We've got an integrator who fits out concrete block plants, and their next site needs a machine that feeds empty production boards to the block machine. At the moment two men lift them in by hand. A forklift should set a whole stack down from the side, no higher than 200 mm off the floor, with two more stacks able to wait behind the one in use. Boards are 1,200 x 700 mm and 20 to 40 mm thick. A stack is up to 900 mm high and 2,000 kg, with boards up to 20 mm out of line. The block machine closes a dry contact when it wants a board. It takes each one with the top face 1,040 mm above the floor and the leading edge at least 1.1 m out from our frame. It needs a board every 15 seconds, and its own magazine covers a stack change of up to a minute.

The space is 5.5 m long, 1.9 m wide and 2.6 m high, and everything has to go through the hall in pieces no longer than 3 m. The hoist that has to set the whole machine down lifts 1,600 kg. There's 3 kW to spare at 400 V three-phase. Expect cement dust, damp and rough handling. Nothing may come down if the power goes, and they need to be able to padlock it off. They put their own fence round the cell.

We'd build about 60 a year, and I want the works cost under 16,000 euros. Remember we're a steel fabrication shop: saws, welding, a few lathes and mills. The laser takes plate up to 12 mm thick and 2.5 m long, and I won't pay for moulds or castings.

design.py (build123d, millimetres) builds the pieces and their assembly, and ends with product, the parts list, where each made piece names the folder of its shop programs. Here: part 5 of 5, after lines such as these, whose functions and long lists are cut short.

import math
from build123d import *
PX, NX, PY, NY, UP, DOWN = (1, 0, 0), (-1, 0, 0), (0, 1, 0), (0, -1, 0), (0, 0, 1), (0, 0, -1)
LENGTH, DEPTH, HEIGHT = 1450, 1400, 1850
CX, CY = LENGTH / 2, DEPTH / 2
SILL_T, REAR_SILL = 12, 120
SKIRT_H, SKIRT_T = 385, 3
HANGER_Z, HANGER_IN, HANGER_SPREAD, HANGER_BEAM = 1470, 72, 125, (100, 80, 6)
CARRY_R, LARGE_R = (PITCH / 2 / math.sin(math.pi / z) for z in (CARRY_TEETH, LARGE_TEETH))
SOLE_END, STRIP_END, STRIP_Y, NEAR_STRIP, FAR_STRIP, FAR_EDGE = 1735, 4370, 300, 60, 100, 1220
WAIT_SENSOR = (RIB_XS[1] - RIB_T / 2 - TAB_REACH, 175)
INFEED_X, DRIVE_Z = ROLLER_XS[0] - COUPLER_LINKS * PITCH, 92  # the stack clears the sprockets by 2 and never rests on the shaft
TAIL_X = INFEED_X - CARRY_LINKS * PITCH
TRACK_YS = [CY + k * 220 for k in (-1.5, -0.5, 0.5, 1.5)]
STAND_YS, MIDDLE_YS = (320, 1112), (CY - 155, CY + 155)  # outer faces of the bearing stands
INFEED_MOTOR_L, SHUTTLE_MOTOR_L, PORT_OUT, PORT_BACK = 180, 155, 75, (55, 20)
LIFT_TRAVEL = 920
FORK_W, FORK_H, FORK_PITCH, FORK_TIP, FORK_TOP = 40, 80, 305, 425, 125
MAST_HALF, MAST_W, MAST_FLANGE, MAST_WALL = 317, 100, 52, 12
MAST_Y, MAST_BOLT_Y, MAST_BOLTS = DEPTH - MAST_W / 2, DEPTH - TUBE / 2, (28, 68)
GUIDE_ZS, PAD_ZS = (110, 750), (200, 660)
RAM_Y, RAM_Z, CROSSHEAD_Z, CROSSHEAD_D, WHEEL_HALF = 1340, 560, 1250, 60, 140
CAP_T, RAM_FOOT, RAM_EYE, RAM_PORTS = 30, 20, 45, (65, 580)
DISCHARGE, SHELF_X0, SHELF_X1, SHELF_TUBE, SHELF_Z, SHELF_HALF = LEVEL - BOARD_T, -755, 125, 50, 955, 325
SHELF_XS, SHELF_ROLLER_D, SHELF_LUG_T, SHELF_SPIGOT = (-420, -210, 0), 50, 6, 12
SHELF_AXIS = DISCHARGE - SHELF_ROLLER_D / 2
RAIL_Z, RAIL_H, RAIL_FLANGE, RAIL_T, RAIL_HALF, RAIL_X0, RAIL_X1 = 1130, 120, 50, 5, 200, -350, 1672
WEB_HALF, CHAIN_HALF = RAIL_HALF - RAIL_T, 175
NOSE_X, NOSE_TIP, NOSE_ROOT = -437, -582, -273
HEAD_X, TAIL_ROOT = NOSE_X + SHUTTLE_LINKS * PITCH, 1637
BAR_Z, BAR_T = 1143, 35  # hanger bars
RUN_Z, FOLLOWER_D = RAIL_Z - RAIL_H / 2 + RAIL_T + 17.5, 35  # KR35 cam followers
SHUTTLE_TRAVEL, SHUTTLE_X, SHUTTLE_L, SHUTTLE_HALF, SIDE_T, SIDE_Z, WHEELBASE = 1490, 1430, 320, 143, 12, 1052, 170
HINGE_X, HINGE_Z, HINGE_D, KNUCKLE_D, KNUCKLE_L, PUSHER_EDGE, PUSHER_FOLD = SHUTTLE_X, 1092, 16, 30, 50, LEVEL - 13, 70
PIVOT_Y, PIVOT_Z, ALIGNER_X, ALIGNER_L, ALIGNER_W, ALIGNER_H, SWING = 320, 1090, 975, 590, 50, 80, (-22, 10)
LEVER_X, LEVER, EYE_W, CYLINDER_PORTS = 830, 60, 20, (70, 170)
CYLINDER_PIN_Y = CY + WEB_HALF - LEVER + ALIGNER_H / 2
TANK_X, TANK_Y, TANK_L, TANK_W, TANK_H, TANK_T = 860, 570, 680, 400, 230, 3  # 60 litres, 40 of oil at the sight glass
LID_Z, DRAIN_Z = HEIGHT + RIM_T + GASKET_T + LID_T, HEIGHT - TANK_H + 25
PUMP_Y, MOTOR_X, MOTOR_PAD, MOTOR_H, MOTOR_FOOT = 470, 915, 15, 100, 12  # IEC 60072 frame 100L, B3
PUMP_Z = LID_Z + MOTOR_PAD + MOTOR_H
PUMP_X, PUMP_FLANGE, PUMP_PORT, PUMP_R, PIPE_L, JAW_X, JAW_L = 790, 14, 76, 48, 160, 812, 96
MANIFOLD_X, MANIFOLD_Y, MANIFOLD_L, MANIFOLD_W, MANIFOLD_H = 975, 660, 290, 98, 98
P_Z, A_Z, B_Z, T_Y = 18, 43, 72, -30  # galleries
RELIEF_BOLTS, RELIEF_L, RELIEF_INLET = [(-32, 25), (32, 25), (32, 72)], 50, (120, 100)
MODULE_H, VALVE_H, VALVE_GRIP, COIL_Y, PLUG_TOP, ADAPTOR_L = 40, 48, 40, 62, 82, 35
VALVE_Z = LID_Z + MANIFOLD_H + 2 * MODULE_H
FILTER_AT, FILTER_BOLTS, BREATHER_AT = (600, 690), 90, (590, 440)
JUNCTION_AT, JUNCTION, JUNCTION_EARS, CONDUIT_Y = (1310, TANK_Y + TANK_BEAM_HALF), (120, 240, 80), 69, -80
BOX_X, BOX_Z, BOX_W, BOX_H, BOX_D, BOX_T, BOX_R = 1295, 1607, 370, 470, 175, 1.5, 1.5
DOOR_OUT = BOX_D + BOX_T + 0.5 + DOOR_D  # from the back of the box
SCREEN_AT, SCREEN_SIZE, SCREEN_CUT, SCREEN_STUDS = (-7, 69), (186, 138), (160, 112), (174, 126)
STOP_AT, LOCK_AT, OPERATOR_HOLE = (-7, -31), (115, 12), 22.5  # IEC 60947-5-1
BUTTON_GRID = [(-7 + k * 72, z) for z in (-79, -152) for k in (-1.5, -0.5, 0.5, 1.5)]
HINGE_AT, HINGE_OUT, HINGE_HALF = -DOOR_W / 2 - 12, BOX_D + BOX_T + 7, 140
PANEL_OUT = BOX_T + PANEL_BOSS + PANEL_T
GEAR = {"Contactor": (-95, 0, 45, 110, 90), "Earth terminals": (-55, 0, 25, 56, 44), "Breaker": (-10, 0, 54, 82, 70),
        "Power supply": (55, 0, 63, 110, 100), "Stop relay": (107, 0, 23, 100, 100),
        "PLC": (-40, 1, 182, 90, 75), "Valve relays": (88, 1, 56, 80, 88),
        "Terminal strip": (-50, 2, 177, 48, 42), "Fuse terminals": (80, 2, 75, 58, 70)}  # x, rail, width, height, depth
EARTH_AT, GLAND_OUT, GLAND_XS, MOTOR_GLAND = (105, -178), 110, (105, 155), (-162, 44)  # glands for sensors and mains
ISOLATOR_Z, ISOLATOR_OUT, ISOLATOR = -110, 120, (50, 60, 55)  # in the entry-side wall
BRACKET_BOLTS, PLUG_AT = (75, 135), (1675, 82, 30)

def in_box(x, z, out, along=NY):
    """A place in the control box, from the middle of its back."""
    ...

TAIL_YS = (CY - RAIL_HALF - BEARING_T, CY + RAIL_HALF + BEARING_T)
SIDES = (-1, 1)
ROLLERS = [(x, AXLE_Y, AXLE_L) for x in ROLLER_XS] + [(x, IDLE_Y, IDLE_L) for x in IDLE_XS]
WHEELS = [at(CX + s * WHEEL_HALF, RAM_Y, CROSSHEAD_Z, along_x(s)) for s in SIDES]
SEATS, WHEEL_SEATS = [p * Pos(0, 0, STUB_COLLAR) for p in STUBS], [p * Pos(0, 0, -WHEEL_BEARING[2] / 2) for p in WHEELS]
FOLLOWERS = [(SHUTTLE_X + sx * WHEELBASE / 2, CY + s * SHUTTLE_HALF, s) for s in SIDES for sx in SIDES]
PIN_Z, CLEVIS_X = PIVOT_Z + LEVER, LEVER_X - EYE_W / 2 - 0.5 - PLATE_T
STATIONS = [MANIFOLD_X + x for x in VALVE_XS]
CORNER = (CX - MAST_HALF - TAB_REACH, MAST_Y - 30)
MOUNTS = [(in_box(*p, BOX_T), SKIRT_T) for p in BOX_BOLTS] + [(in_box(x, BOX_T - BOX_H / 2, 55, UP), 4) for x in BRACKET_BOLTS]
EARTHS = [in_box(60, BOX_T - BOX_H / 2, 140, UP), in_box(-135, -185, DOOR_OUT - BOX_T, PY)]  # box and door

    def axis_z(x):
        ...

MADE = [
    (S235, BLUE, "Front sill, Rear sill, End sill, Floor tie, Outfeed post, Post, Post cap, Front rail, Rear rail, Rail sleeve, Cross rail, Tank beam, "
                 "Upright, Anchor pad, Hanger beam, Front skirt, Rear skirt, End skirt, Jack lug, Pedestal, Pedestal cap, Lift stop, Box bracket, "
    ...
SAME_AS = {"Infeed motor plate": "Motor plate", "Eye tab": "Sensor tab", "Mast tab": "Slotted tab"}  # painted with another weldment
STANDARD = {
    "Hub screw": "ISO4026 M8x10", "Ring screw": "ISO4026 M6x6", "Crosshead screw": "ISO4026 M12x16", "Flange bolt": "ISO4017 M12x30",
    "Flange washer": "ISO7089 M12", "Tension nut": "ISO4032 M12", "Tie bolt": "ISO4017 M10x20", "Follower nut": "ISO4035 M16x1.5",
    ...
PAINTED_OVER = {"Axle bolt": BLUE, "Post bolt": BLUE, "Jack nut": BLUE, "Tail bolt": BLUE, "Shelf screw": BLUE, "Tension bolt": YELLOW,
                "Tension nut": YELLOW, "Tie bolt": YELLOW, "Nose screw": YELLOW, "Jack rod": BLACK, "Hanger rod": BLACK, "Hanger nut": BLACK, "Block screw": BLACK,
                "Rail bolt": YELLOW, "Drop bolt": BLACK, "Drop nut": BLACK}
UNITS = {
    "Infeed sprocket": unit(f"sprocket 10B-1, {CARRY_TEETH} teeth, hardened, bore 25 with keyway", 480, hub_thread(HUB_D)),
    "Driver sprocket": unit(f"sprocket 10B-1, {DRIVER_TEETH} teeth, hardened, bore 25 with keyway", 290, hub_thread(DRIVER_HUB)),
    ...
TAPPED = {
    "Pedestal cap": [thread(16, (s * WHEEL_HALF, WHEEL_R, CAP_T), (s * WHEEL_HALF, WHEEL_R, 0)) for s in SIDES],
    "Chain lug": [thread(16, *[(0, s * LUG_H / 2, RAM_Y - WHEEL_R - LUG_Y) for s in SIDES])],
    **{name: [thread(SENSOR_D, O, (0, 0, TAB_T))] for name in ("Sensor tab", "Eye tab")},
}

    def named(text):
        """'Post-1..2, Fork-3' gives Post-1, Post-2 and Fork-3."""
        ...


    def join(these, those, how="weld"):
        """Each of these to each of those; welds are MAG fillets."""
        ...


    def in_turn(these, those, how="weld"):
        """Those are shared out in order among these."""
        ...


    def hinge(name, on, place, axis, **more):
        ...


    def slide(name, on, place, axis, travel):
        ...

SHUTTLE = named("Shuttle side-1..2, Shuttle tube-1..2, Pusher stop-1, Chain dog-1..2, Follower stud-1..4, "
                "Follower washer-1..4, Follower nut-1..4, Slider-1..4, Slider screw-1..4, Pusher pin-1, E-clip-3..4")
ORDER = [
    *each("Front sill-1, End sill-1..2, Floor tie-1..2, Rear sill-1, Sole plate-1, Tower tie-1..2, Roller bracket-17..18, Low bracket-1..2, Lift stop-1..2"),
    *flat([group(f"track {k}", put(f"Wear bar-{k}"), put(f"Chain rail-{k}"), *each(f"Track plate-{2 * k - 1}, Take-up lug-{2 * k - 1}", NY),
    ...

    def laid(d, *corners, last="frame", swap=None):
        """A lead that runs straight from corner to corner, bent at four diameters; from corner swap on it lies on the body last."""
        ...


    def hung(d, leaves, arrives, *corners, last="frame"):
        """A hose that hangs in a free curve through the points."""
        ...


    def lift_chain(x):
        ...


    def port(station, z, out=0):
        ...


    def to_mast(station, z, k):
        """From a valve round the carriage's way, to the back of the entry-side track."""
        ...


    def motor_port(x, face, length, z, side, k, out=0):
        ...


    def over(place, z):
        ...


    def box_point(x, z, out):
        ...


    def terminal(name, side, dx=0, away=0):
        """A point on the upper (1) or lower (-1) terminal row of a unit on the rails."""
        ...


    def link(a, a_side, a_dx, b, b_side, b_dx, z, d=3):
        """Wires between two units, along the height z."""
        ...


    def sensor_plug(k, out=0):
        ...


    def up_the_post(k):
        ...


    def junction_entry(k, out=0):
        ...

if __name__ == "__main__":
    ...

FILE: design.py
    def into_junction(k, z):
        """From the height z to a gland of the junction box."""
        corner = junction_entry(k, 74 if k < 5 else 62)
        return [(corner.X, corner.Y, z), corner, junction_entry(k)]

    def frame_lead(sensor, k):
        """From a sensor over the bridges, up a hanger rod, to the junction box."""
        p, lane, top, low = sensor_plug(sensor), CY + 90 - 8 * k, 1218, BAR_Z + BAR_T + 4
        x, y, z = LENGTH - HANGER_IN + 6 * k, CY - HANGER_SPREAD + 28, 1690 - 8 * k
        return laid(5, p, (p.X, p.Y, top), (p.X, lane, top), (p.X + math.copysign(60, x - p.X), lane, low), (x, lane, low), (x, y, low), (x, y, 1410),
                    (1340, y + 8 * k, 1445), (1340, y + 8 * k, z), *into_junction(9 + k, z))

    def coil_lead(station, s):
        x, y, z = STATIONS[station], MANIFOLD_Y + s * (4 + 7 * station), VALVE_Z + 66
        return laid(5, (x, MANIFOLD_Y + s * (COIL_Y - 14), z), (x, y, z), (1140, y, z), (1170, y, 1990), *into_junction(2 * station + (s > 0), 1965))

    def to_door(name, side, dx, target, depth, k):
        """Past the hinges, with a hanging length that takes the door's swing."""
        p, out = terminal(name, side, dx, 17), DOOR_OUT - 62
        z = p.Z - BOX_Z
        return laid(3, terminal(name, side, dx), p, box_point(-165, z, WIRE_OUT + 4 * k), box_point(-165 + 4 * k, z, 135), box_point(-145, -110 - 6 * k, 165),
                    box_point(-140, -190, DOOR_OUT - 8), box_point(-140 + 4 * k, -115, out), box_point(*target, out), box_point(*target, DOOR_OUT - depth), last="door", swap=5)

    def round_the_side(a, a_dx, z, lane, *corners):
        """From the lower terminals of a unit in the top row, along the height z and down the entry side."""
        p = terminal(a, -1, a_dx)
        return laid(3, p, (p.X, p.Y, BOX_Z + z), box_point(lane, z, WIRE_OUT), box_point(lane, corners[0].Z - BOX_Z, WIRE_OUT), *corners)

    HOSE, FLOOR, WIRE_OUT = 16, SILL_T + 4, PANEL_OUT + 22
    RAM_PORT_Y, CYLINDER_X = RAM_Y + 75, LEVER_X + 48
    MAINS_COIL = hung(14, PX, NX, PLUG_AT, *[(1705 + 70 * math.sin(k * math.pi / 2), 190 - 70 * math.cos(k * math.pi / 2), 50 - 4 * k) for k in range(1, 11)], (1620, 190, 12), (1595, PLUG_AT[1], 72), (1575, 25, 36), (1540, 20, FLOOR))
    MAINS_RUN = laid(14, (1540, 20, FLOOR), (LENGTH + 9, 20, FLOOR), (LENGTH + 9, 20, 1140), (LENGTH + 9, -30, 1200), box_point(GLAND_XS[1], -330, GLAND_OUT),
                     box_point(GLAND_XS[1], ISOLATOR_Z - ISOLATOR[1] / 2, GLAND_OUT))
    MOTOR_LEAD, MOTOR_BOX = box_point(*MOTOR_GLAND, 14), (MOTOR_X + 135, PUMP_Y - 112)
    # Rails: 400 V three-phase, 7 A, from the mains through the wall isolator and the breaker; 24 V, 10 A, 0 V earthed, from the power supply.
    # Pump motor: contactor with overload relay, by a lead of its own through the back gland. Conduit and junction box carry 24 V only.
    # Infeed, lift, aligner and shuttle: two hoses each from their valve; the shut valve is the brake. Infeed, shuttle and the rising lift
    # take the pump's whole flow at the load's pressure, and the pump is unloaded between moves; the oil thermostat, a PLC input, stops it at 65 C.
    # Nine coils of 1.25 A, three at a time: each has a relay in its +24 V side and a 2 A fuse, then conduit, junction box and a plug lead.
    # PLC, panel and sensors have a 2 A fuse each. Eight sensors: PLC inputs; five by the floor gland, three by the junction box.
    # Demand: a dry contact of the block machine calls each board; socket, junction box and conduit to a PLC input, on the sensors' fuse.
    # Trip switch: in series with the lift's raising coil, so that it acts without the PLC.
    # Stop button, in series with the switch on the fence's gate: stop relay, which drops the contactor and the valve relays' 24 V. Panel, buttons and buzzer: PLC.
    # Earth: from the earth terminals to the gear panel, and on to studs in box and door and a mounting screw on the frame; the motor's is in its lead.
    CABLES = [
        *[lift_chain(CX + s * WHEEL_HALF) for s in SIDES],
        hung(20, UP, DOWN, (PUMP_X - PUMP_PORT, PUMP_Y, PUMP_Z + PUMP_R + PIPE_L), (713, 540, 2265), (711, 640, 2150),
             (MANIFOLD_X - MANIFOLD_L / 2 - RELIEF_INLET[0], MANIFOLD_Y, LID_Z + RELIEF_INLET[1])),
        laid(18, *[(x, MANIFOLD_Y + T_Y, LID_Z + B_Z) for x in (MANIFOLD_X + MANIFOLD_L / 2 + ADAPTOR_L, 1240)], (1240, 850, 1968), (780, 850, 1968),
             (FILTER_AT[0], 850, LID_Z + 28), (FILTER_AT[0], FILTER_AT[1] + 60, LID_Z + 28)),
        *[hung(HOSE, PY, NX, port(0, z), port(0, z, 70), (870, 885 + 25 * k, 1830), (925 + 12 * k, 850 + 20 * k, 1480), (945 - 20 * k, 820 - 35 * k, 1330),
               (CYLINDER_X + 58, y + 15 * k, PIN_Z + 60), (CYLINDER_X, y, PIN_Z), last="aligner barrel")
          for k, (z, y) in enumerate(zip((A_Z, B_Z), (CYLINDER_PIN_Y - p for p in CYLINDER_PORTS)))],
        hung(20, PY, NX, port(1, A_Z), port(1, A_Z, 75), (950, 900, 1820), (1040, 915, 1640), (1240, 950, 1450), (1425, 1000, 1395), (1650, 1060, 1400),
             (1860, 1135, 1345), (1915, 1172, 1210), motor_port(HEAD_X, TAIL_YS[1], SHUTTLE_MOTOR_L, RAIL_Z, 1, 0)),
        hung(20, PY, NX, port(1, B_Z), port(1, B_Z, 90), (945, 935, 1840), (1030, 955, 1650), (1095, 960, 1470), (1095, 965, 1335), (1240, 985, 1280),
             (1450, 1040, 1345), (1660, 1090, 1385), (1890, 1165, 1340), (1945, 1205, 1215), motor_port(HEAD_X, TAIL_YS[1], SHUTTLE_MOTOR_L, RAIL_Z, 1, 1)),
        *[laid(HOSE, *to_mast(2, z, k), (CX + MAST_HALF + 12, 1485, RAM_Z + p), (CX, 1485, RAM_Z + p), (CX, RAM_PORT_Y, RAM_Z + p))
          for k, (z, p) in enumerate(zip((B_Z, A_Z), RAM_PORTS[::-1]))],
        *[laid(HOSE, *to_mast(3, z, k + 2), *[(x, DEPTH + 14 + 22 * k, DRIVE_Z) for x in (1140, LENGTH + 5)],
               *[motor_port(INFEED_X, STAND_YS[1], INFEED_MOTOR_L, DRIVE_Z, -1, k, out) for out in (28, 0)]) for k, z in enumerate((B_Z, A_Z))],

        MAINS_COIL | {"through": MAINS_COIL["through"] + MAINS_RUN["through"][1:]},
        hung(18, UP, UP, box_point(0, BOX_H / 2 - 15, GLAND_OUT), box_point(0, BOX_H / 2 + 25, GLAND_OUT), (1280, -70, 1950), (1229, 30, 1995), (1160, 110, 1920),
             (1120, 160, 1830), (1170, 230, 1750), (1290, 380, 1735), (JUNCTION_AT[0], 640, 1735), *[junction_entry(14, out) for out in (70, 35, 0)]),
        laid(10, (*MOTOR_BOX, PUMP_Z - 33), (*MOTOR_BOX, LID_Z + 10), (MOTOR_BOX[0], 275, LID_Z + 10), (MOTOR_BOX[0], 275, MOTOR_LEAD.Z),
             MOTOR_LEAD + Vector(0, 80, 0), MOTOR_LEAD),
        *[coil_lead(station, s) for station in range(4) for s in SIDES],
        laid(5, (802, MANIFOLD_Y - 15, LID_Z + 230), (802, 580, LID_Z + 230), (802, 580, LID_Z + 12), (junction_entry(8).X + 11, 580, LID_Z + 12),
             junction_entry(8, 55), junction_entry(8)),
        laid(5, (TANK_X + TANK_L / 2 + 30, TANK_Y, DRAIN_Z), (1280, TANK_Y, DRAIN_Z), *into_junction(13, DRAIN_Z)),

        laid(5, sensor_plug(1), sensor_plug(1, 24), (3, CY, FLOOR), (150, 600, FLOOR), (480, 370, 4), (540, 325, FLOOR + 1), (705, 300, FLOOR), (950, 335, FLOOR),
             (1000, 180, 4), (1100, 105, 4), (1330, 105, FLOOR), (1400, 220, FLOOR), *up_the_post(0)),
        *[laid(5, sensor_plug(k + 1), sensor_plug(k + 1, 53 + 6 * k), (CORNER[0], DEPTH + 2 + 6 * k, 4), (LENGTH + 14 + 8 * k, DEPTH + 2 + 6 * k, FLOOR), *up_the_post(k)) for k in (1, 2)],
        laid(5, sensor_plug(0), sensor_plug(0, 73), (WAIT_SENSOR[0], FAR_EDGE + 10, FLOOR), (LENGTH + 38, FAR_EDGE + 10, FLOOR), *up_the_post(3)),
        laid(5, sensor_plug(7), sensor_plug(7, 55), (565, 410, 1140), (700, 410, 1134), (1360, 410, 1134), (1375, 320, 1085), (1390, 270, 960), (1420, 240, 925),
             (1450, 200, 960), (1440, 160, 1200), *up_the_post(4)[2:]),
        *[frame_lead(sensor, k) for k, sensor in enumerate((4, 5, 6, 8))],

        laid(8, box_point(0, BOX_H / 2 - 15, GLAND_OUT), box_point(0, 186, GLAND_OUT), box_point(172, 186, GLAND_OUT), box_point(172, -66, WIRE_OUT + 10),
             terminal("Terminal strip", 1, 60, 35), terminal("Terminal strip", 1, 60)),
        laid(5, box_point(160, ISOLATOR_Z + ISOLATOR[1] / 2, ISOLATOR_OUT), box_point(160, 198, ISOLATOR_OUT), terminal("Breaker", 1, 0, 37), terminal("Breaker", 1)),
        link("Breaker", -1, -15, "Contactor", -1, 12, 44, 5), link("Breaker", -1, 15, "Power supply", -1, -20, 44),
        *[laid(d, terminal(name, -1, -8), terminal(name, -1, -8, away), box_point(*MOTOR_GLAND, WIRE_OUT), MOTOR_LEAD)
          for name, d, away in (("Contactor", 5, 21), ("Earth terminals", 3, 38))],
        link("Power supply", 1, 10, "Stop relay", 1, -5, 190), link("Stop relay", 1, 5, "Contactor", 1, 10, 205),
        round_the_side("Power supply", 10, 47, 142, terminal("Fuse terminals", 1, 30, 16), terminal("Fuse terminals", 1, 30)),
        link("Fuse terminals", 1, -32, "PLC", -1, 60, -80), link("PLC", -1, 30, "Terminal strip", 1, -10, -78, 5),
        link("Stop relay", -1, -7, "Valve relays", 1, -15, 43), link("PLC", 1, 70, "Valve relays", 1, -24, 48),
        link("Valve relays", -1, 15, "Fuse terminals", 1, -5, -76), link("Fuse terminals", -1, 0, "Terminal strip", -1, 84, -176, 5),
        round_the_side("Earth terminals", 8, 58, GLAND_XS[1], *[box_point(GLAND_XS[1], z, GLAND_OUT - 8) for z in (-190, 10 - BOX_H / 2)]),
        round_the_side("Earth terminals", 0, 53, 148, box_point(*EARTH_AT, WIRE_OUT), box_point(*EARTH_AT, PANEL_OUT + 3.7)),
        laid(3, box_point(*EARTH_AT, PANEL_OUT + 3.7), box_point(*EARTH_AT, 70), over(EARTHS[0], 50), over(EARTHS[0], 10)),
        laid(3, over(EARTHS[0], 10), over(EARTHS[0], 35), over(MOUNTS[4][0], 35), over(MOUNTS[4][0], 8)),
        laid(3, over(EARTHS[0], 10), over(EARTHS[0], 50), box_point(-70, -183, 140), box_point(-95, -135, 140), box_point(-135, -135, 140),
             over(EARTHS[1], 45), over(EARTHS[1], 10), last="door", swap=5),
        laid(3, terminal("PLC", -1, 40), box_point(0, -86, WIRE_OUT), box_point(0, -86, GLAND_OUT), box_point(0, 40 - BOX_H / 2, GLAND_OUT)),
        to_door("PLC", 1, -60, SCREEN_AT, 32, 0), to_door("Stop relay", -1, 5, STOP_AT, BOX_T + 42, 1),
        *[to_door("PLC", -1, -80 + 5 * k, p, BOX_T + 42, 2) for k, p in enumerate(BUTTON_GRID)],
    ]

    DOOR_AXIS = (BOX_X + HINGE_AT, -SKIRT_T - HINGE_OUT, BOX_Z)
    CYCLE = [({"infeed": 1080, "aligner": SWING[0]}, 1.2), ({"lift": DISCHARGE - FORK_TOP}, 1.5), ({"aligner": SWING[1]}, 0.5), ({"aligner": SWING[0]}, 0.5),
             ({"shuttle": SHUTTLE_TRAVEL}, 1.2), ({"shuttle": 0, "pusher": 45}, 1), ({"pusher": 0}, 0.2), ({"lift": 0, "aligner": 0}, 1.2)]

    product = {
        "name": "Automatic brick pallet feeder",
        "yearly": 60,
        "pieces": {
            **{name: {"folder": SAME_AS.get(name, name).lower().replace(" ", "_").replace("-", "_"), "material": material, "finish": finish, "threads": TAPPED.get(name, [])}
               for material, finish, names in MADE for name in names.split(", ")},
            **{name: {"bought": size} | ({"finish": PAINTED_OVER[name]} if name in PAINTED_OVER else {}) for name, size in STANDARD.items()},
            **UNITS},
        "bodies": {
            "frame": ["Front sill-1"],
            "infeed": named("Infeed shaft-1, Infeed sprocket-1..4, Driver sprocket-1, Key-1..7, Hub screw-1..7, Flange ring-1..2, Flange ring-5..6, "
                            "Ring screw-1..2, Ring screw-5..6, Coupling-1, Infeed motor shaft-1"),
            **{f"tail idler {k}": [f"Tail sprocket-{k}"] for k in range(1, 5)},
            **{f"roller {k}": named(f"Roller tube-{k}, Roller hub-{k}, Roller outer ring-{2 * k - 1}..{2 * k}, Sprocket head-{k}") for k in range(1, 9)},
            **{f"roller {k + 8}": named(f"Roller tube-{k + 8}, Tower hub-{2 * k - 1}..{2 * k}, Tower outer ring-{2 * k - 1}..{2 * k}") for k in (1, 2)},
            "lift": named("Fork-1..3, Fork beam-1..4, Stile-1..2, Top stile-1, Carriage beam-1, Backing plate-1, Cheek-1..2, Chain lug-1..2, Stub axle-1..4, "
                          "Pad shim-1..4, Thrust pad-1..4, Pad screw-1..4, Lift inner ring-1..4, Circlip-1..4, Chain anchor-3..4, Anchor nut-3..4, "
                          "Leaf chain end-1..2, Anchor pin-3..4, Anchor clip-3..4"),
            **{f"guide roller {k}": [f"Guide roller-{k}", f"Lift outer ring-{k}"] for k in range(1, 5)},
            "ram": named("Lift rod-1, Crosshead-1, Crosshead screw-1, Wheel inner ring-1..2, Circlip-5..6"),
            **{f"chain wheel {k}": [f"Chain wheel-{k}", f"Wheel outer ring-{k}"] for k in (1, 2)},
            **{f"shelf roller {k}": named(f"Shelf roller-{k}, Shelf outer ring-{2 * k - 1}..{2 * k}") for k in (1, 2, 3)},
            "shuttle": SHUTTLE + named("Connecting link-1..2, Link clip-1..4"),
            **{f"follower {k}": [f"Follower roller-{k}"] for k in range(1, 5)},
            "pusher": named("Pusher-1, Knuckle-1..2"),
            "head shaft": named("Head shaft-1, Head sprocket-1..2, Key-8..11, Hub screw-8..11, Flange ring-3..4, Ring screw-3..4, Coupling-2, Shuttle motor shaft-1"),
            **{f"nose idler {k}": [f"Nose sprocket-{k}"] for k in (1, 2)},
            "aligner": named("Aligner bar-1, Bar end-1..2, Trunnion-1..2, Bar boss-1..2, Finger-1..2, Finger pad-1..2, Clevis lug-1..2, Aligner flag-1, "
                             "Drop bolt-1, Drop nut-1, Clevis pin-1, E-clip-1"),
            "aligner barrel": ["Aligner barrel-1"],
            "aligner rod": ["Aligner rod-1"],
            "pump": named("Pump motor shaft-1, Jaw coupling-1, Pump shaft-1, Key-12, Pump key-1, Hub screw-12..13"),
            "door": named("Door-1, Door seal-1, Earth stud-2, Earth nut-3, Hinge socket-1..2, Touch panel-1, Touch screen-1, Panel nut-1..4, Push button-1..6, Selector-1..2, Stop button-1, "
                          "Contact block-1..9, Lock housing-1, Ring nut-1"),
            "latch": named("Lock core-1, Latch tongue-1, Latch screw-1"),
        },
        "joins": [
            *join("Front sill-1, Rear sill-1", "End sill-1..2, Floor tie-1..2"), *in_turn("Front sill-1, Rear sill-1", "Outfeed post-1, Post-1..3"),
            *in_turn("Outfeed post-1, Post-1..3", "Post cap-1..4"), *join("Outfeed post-1, Post-1", "Front rail-1, Front skirt-1"),
            *join("Post-2..3, Rail sleeve-1..4", "Rear rail-1"), *join("Outfeed post-1, Post-2", "Cross rail-1, Cross rail-3, Hanger beam-1, End skirt-1"),
            *join("Post-1, Post-3", "Cross rail-2, Hanger beam-2, End skirt-2"), *join("Cross rail-1..2", "Tank beam-1..2"),
            *in_turn("Front rail-1, Cross rail-1..2", "Front skirt-1, End skirt-1..2"),
            *join("End sill-1, Cross rail-3", "Upright-1..2"), *join("Cross rail-3", "Jack lug-1..2"), *join("Pedestal-1", "Rear sill-1, Pedestal cap-1"),
            *in_turn("Floor tie-1..2", "Lift stop-1..2"), *in_turn("Floor tie-1..2", "Tower tie-1..2"), *in_turn("Floor tie-1..2", "Roller bracket-17..18, Low bracket-1..2"),
            *join("Post-1", "Box bracket-1, Track brace-1"), *join("Track brace-1", "Track plate-1"), *join("End sill-2", "Sole plate-1, Track plate-1..8"),
            *in_turn("Wear bar-1..4", "Track plate-1..8"), *in_turn("Wear bar-1..4", "Chain rail-1..4"), *in_turn("Track plate-1..8", "Take-up lug-1..8"),
            *join("Sole plate-1", "Bearing stand-1..4, Track plate-1..8"), *join("End sill-1", "Anchor pad-1"),
            *join("Bearing stand-2, Infeed motor plate-1", "Cover web-1..2"), *join("Tail plate-2, Motor plate-1", "Motor web-1..2"),

            *join("Near strip-1, Far strip-1", "Conveyor tie-1..8"), *in_turn("Near strip-1, Far strip-1", "Fish plate-1..2"),
            *in_turn("Conveyor tie-1..8, Tower tie-1..2", "Roller bracket-1..18, Low bracket-1..2"),
            *[["Near strip-1" if k % 2 else "Far strip-1", f"Roller bracket-{k}", "weld"] for k in range(1, 17)],
            *in_turn("Roller tube-1..8", "Roller hub-1..8"), *in_turn("Roller tube-1..8", "Sprocket head-1..8"), *in_turn("Roller tube-9..10", "Tower hub-1..4"),
            *[[f"Roller hub-{k}", f"Roller outer ring-{2 * k - 1}", "press"] for k in range(1, 9)],
            *[[f"Sprocket head-{k}", f"Roller outer ring-{2 * k}", "press"] for k in range(1, 9)], *in_turn("Tower hub-1..4", "Tower outer ring-1..4", "press"),
            *join("Inner guide-1", "Outer guide-1, Chain case-1, Guide rib-1..4"), *join("Outer guide-1", "Chain case-2, Guide rib-4..7"),
            *join("Chain case-1", "Guide rib-1..4"), *join("Chain case-2", "Guide rib-4..7, Case end-1"),
            *in_turn("Guide rib-1..7", "Rib foot-1..7"), *in_turn("Guide rib-2, Shelf tie-1", "Eye tab-1..2"),

            *in_turn("Mast track-1..2", "Mast foot-1..2"), *in_turn("Mast track-1..2", "Mast head-1..2"), *join("Mast track-1", "Mast tab-1..2"),
            *in_turn("Fork beam-1..3", "Fork-1..3"), *in_turn("Fork beam-2..4", "Fork-1..3"), *in_turn("Fork beam-1, Fork beam-4", "Stile-1..2"),
            *in_turn("Fork beam-2..3", "Cheek-1..2"), *in_turn("Fork beam-2..3", "Chain lug-1..2"), *join("Carriage beam-1", "Stile-1..2, Cheek-1..2"),
            *join("Top stile-1", "Stile-1..2"), *join("Backing plate-1", "Fork-1..3, Stile-1..2, Top stile-1, Carriage beam-1"), *in_turn("Cheek-1..2", "Stub axle-1..4"),
            *in_turn("Guide roller-1..4, Chain wheel-1..2", "Lift outer ring-1..4, Wheel outer ring-1..2", "press"),

            *in_turn("Shelf rail-1..2", "Shelf leg-1..2"), *in_turn("Shelf rail-1..2", "Jack rod-1..2"), *join("Shelf leg-1..2", "Shelf tie-1"),
            *join("Shelf rail-1..2", "Shelf tie-2, Shelf lip-1, Shelf bar-1"), *join("End plate-1", "Shelf tie-1..2"),
            *[[f"Shelf rail-{2 - k % 2}", f"Shelf lug-{k}", "weld"] for k in range(1, 7)], *in_turn("Shelf roller-1..3", "Shelf outer ring-1..6", "press"),

            *join("Near rail-1, Far rail-1", "Outfeed bar-1, Entry bar-1, Rail bridge-1..2"), *join("Rail bridge-1", "Sensor tab-1"),
            *in_turn("Near rail-1, Far rail-1", "Arm knee-1..4"), *in_turn("Arm-1..4", "Arm knee-1..4"), *in_turn("Nose plate-1..2", "Nose ledge-1..2"),
            *join("Near rail-1", "Keeper-1, Nose plate-1, Tail plate-1, Arm-1..2, Chain clip-3, Arm gusset-1"),
            *join("Far rail-1", "Keeper-2, Nose plate-2, Tail plate-2, Arm-3..4, Chain clip-4, Clevis lug-3..4, Sensor tab-3, Slotted tab-1..2, Skid-1"),
            *in_turn("Nose plate-1..2", "Tension block-1..2"), *in_turn("Nose plate-1..2", "Chain clip-1..2"), *join("Arm-1", "Arm gusset-1, Sensor tab-2"),
            *join("Shuttle side-1..2", "Shuttle tube-1..2, Pusher stop-1"), *in_turn("Shuttle side-1..2", "Chain dog-1..2"), *join("Pusher-1", "Knuckle-1..2"),
            *join("Aligner bar-1", "Bar end-1..2, Bar boss-1..2, Finger-1..2, Clevis lug-1..2, Aligner flag-1"), *in_turn("Bar end-1..2", "Trunnion-1..2"),
            *in_turn("Finger-1..2", "Finger pad-1..2", "glue"), *in_turn("Pivot block-1..2", "Pivot bush-1..2", "press"), *join("Fence-1", "Fence wing-1"),

            *join("Tank shell-1", "Tank end-1..2, Baffle-1, Tank rim-1"), *join("Tank rim-1", "Tank end-1..2"), *join("Tank lid-1", "Motor pad-1..2, Pump bracket-1, Coupling plate-1"),
            *join("Box shell-1", "Box top-1, Box floor-1, Box front-1, Panel boss-1..4"), *join("Box front-1", "Box top-1, Box floor-1, Hinge pin-1..2"),
            *join("Door-1", "Hinge socket-1..2"), *in_turn("Box floor-1, Door-1", "Earth stud-1..2"), *join("Door-1", "Door seal-1", "glue"),
            *join("Touch panel-1", "Touch screen-1", "glue"),  # bonded by the panel's maker
            *[[f"{name}-1", f"DIN rail-{size[1] + 1}", "snap"] for name, size in GEAR.items()],
        ],
        "joints": [
            hinge("infeed", "frame", (INFEED_X, CY, DRIVE_Z), NY),
            slide("lift", "frame", (CX, MAST_Y, GUIDE_ZS[0]), UP, [0, LIFT_TRAVEL]),
            hinge("aligner", "frame", (ALIGNER_X, PIVOT_Y, PIVOT_Z), PX, range=SWING),
            slide("shuttle", "frame", (SHUTTLE_X, CY, RUN_Z), NX, [0, SHUTTLE_TRAVEL]),
            hinge("pusher", "shuttle", (HINGE_X, CY, HINGE_Z), PY, range=[0, PUSHER_FOLD], holds_by="load"),
            hinge("pump", "frame", (MOTOR_X, PUMP_Y, PUMP_Z), PX),
            slide("ram", "frame", (CX, RAM_Y, CROSSHEAD_Z), UP, [0, LIFT_TRAVEL / 2]),
            hinge("head shaft", "frame", (HEAD_X, CY, RAIL_Z), PY),
            hinge("aligner barrel", "frame", (LEVER_X, CYLINDER_PIN_Y, PIN_Z), PX),
            slide("aligner rod", "aligner barrel", (LEVER_X, CY, PIN_Z), NY, [-26, 14]),
            *[hinge(f"tail idler {k}", "frame", (TAIL_X, y, DRIVE_Z), NY) for k, y in enumerate(TRACK_YS, 1)],
            *[hinge(f"roller {k}", "frame", (x, CY, axis_z(x)), NY) for k, (x, _, _) in enumerate(ROLLERS, 1)],
            *[hinge(f"shelf roller {k}", "frame", (x, CY, SHELF_AXIS), NY) for k, x in enumerate(SHELF_XS, 1)],
            *[hinge(f"guide roller {k}", "lift", tuple(p.position), PX) for k, p in enumerate(SEATS[:4], 1)],
            *[hinge(f"chain wheel {k}", "ram", tuple(p.position), PX) for k, p in enumerate(WHEELS, 1)],
            *[hinge(f"follower {k}", "shuttle", (x, y, RUN_Z), PY) for k, (x, y, _) in enumerate(FOLLOWERS, 1)],
            *[hinge(f"nose idler {k}", "frame", (NOSE_X, CY + s * CHAIN_HALF, RAIL_Z), PY) for k, s in enumerate(SIDES, 1)],
            hinge("door", "frame", DOOR_AXIS, DOWN, range=[0, 205], after={"latch": 90}, lifts_off=True),
            hinge("latch", "door", tuple(in_box(*LOCK_AT, DOOR_OUT).position), NY, range=[0, 90], holds_by=["Lock housing-1", "Lock core-1"]),
        ],
        "stops": [
            {"joint": "lift", "at": 0, "between": ["Fork beam-2", "Lift stop-1"]},
            {"joint": "lift", "at": LIFT_TRAVEL, "between": ["Cheek-1", "Mast head-1"]},
            {"joint": "shuttle", "at": 0, "between": ["Shuttle tube-2", "Buffer-2"]},
            {"joint": "shuttle", "at": SHUTTLE_TRAVEL, "between": ["Shuttle tube-1", "Buffer-1"]},
            {"joint": "pusher", "at": 0, "between": ["Pusher-1", "Pusher stop-1"]},
        ],
        "loops": [{"between": ["aligner rod", "aligner"], "at": (LEVER_X, PIVOT_Y, PIN_Z), "axis": PX}],
        "couples": [
            *[{"follows": f"tail idler {k}", "drive": "infeed", "between": [f"Tail sprocket-{k}", f"Infeed sprocket-{k}"], "belt": f"Carrying chain-{k}"} for k in range(1, 5)],
            {"follows": "roller 1", "drive": "infeed", "between": ["Sprocket head-1", "Driver sprocket-1"], "belt": "Coupling chain-1"},
            *[{"follows": f"roller {k + 1}", "drive": f"roller {k}", "between": [f"Sprocket head-{k + 1}", f"Sprocket head-{k}"], "belt": f"Roller chain-{k}"} for k in range(1, 8)],
            {"follows": "ram", "drive": "lift", "ratio": 0.5, "cable": True},
            {"follows": "head shaft", "drive": "shuttle", "ratio": math.degrees(1 / LARGE_R), "between": ["Head sprocket-1", "Chain dog-1"], "belt": "Shuttle chain-1"},
            *[{"follows": f"nose idler {k}", "drive": "head shaft", "between": [f"Nose sprocket-{k}", f"Head sprocket-{k}"], "belt": f"Shuttle chain-{k}"} for k in (1, 2)],
        ],
        # The hydraulic axes have no friction brake: a shut valve holds each, and a load-holding valve the lift
        "drives": [
            {"joint": "infeed", "by": ["Infeed motor-1", "Infeed motor shaft-1"], "rated": 200, "peak": 230, "speed": 170, "brake": True},  # cross-port relief at 55 bar
            {"joint": "lift", "by": ["Lift barrel-1", "Lift rod-1"], "rated": 27000, "peak": 30000, "speed": 60, "brake": True},
            {"joint": "aligner", "by": ["Aligner barrel-1", "Aligner rod-1"], "rated": 170, "peak": 188, "speed": 35, "brake": True},
            {"joint": "shuttle", "by": ["Shuttle motor-1", "Shuttle motor shaft-1"], "rated": 2000, "peak": 2500, "speed": 400, "brake": True},  # cross-port relief at 80 bar
            {"joint": "pump", "by": ["Pump motor-1", "Pump motor shaft-1"], "rated": 20, "peak": 44, "speed": 8520},
        ],
        "tools": [{"on": "Fork-2", "at": (CX, CY, FORK_TOP), "payload_kg": 2000}],
        "carries": [{"on": named("Fork-1..3"), "newtons": 19600}],
        "cables": CABLES,
        "order": ORDER,
        "show": [{"move": move | {"pump": round(1200 * sum(t for _, t in CYCLE[:k]))}, "seconds": seconds} for k, (move, seconds) in enumerate(CYCLE, 1)],
        "spec": {"grams": 1320000, "volts": 400, "watts": 3000},
    }
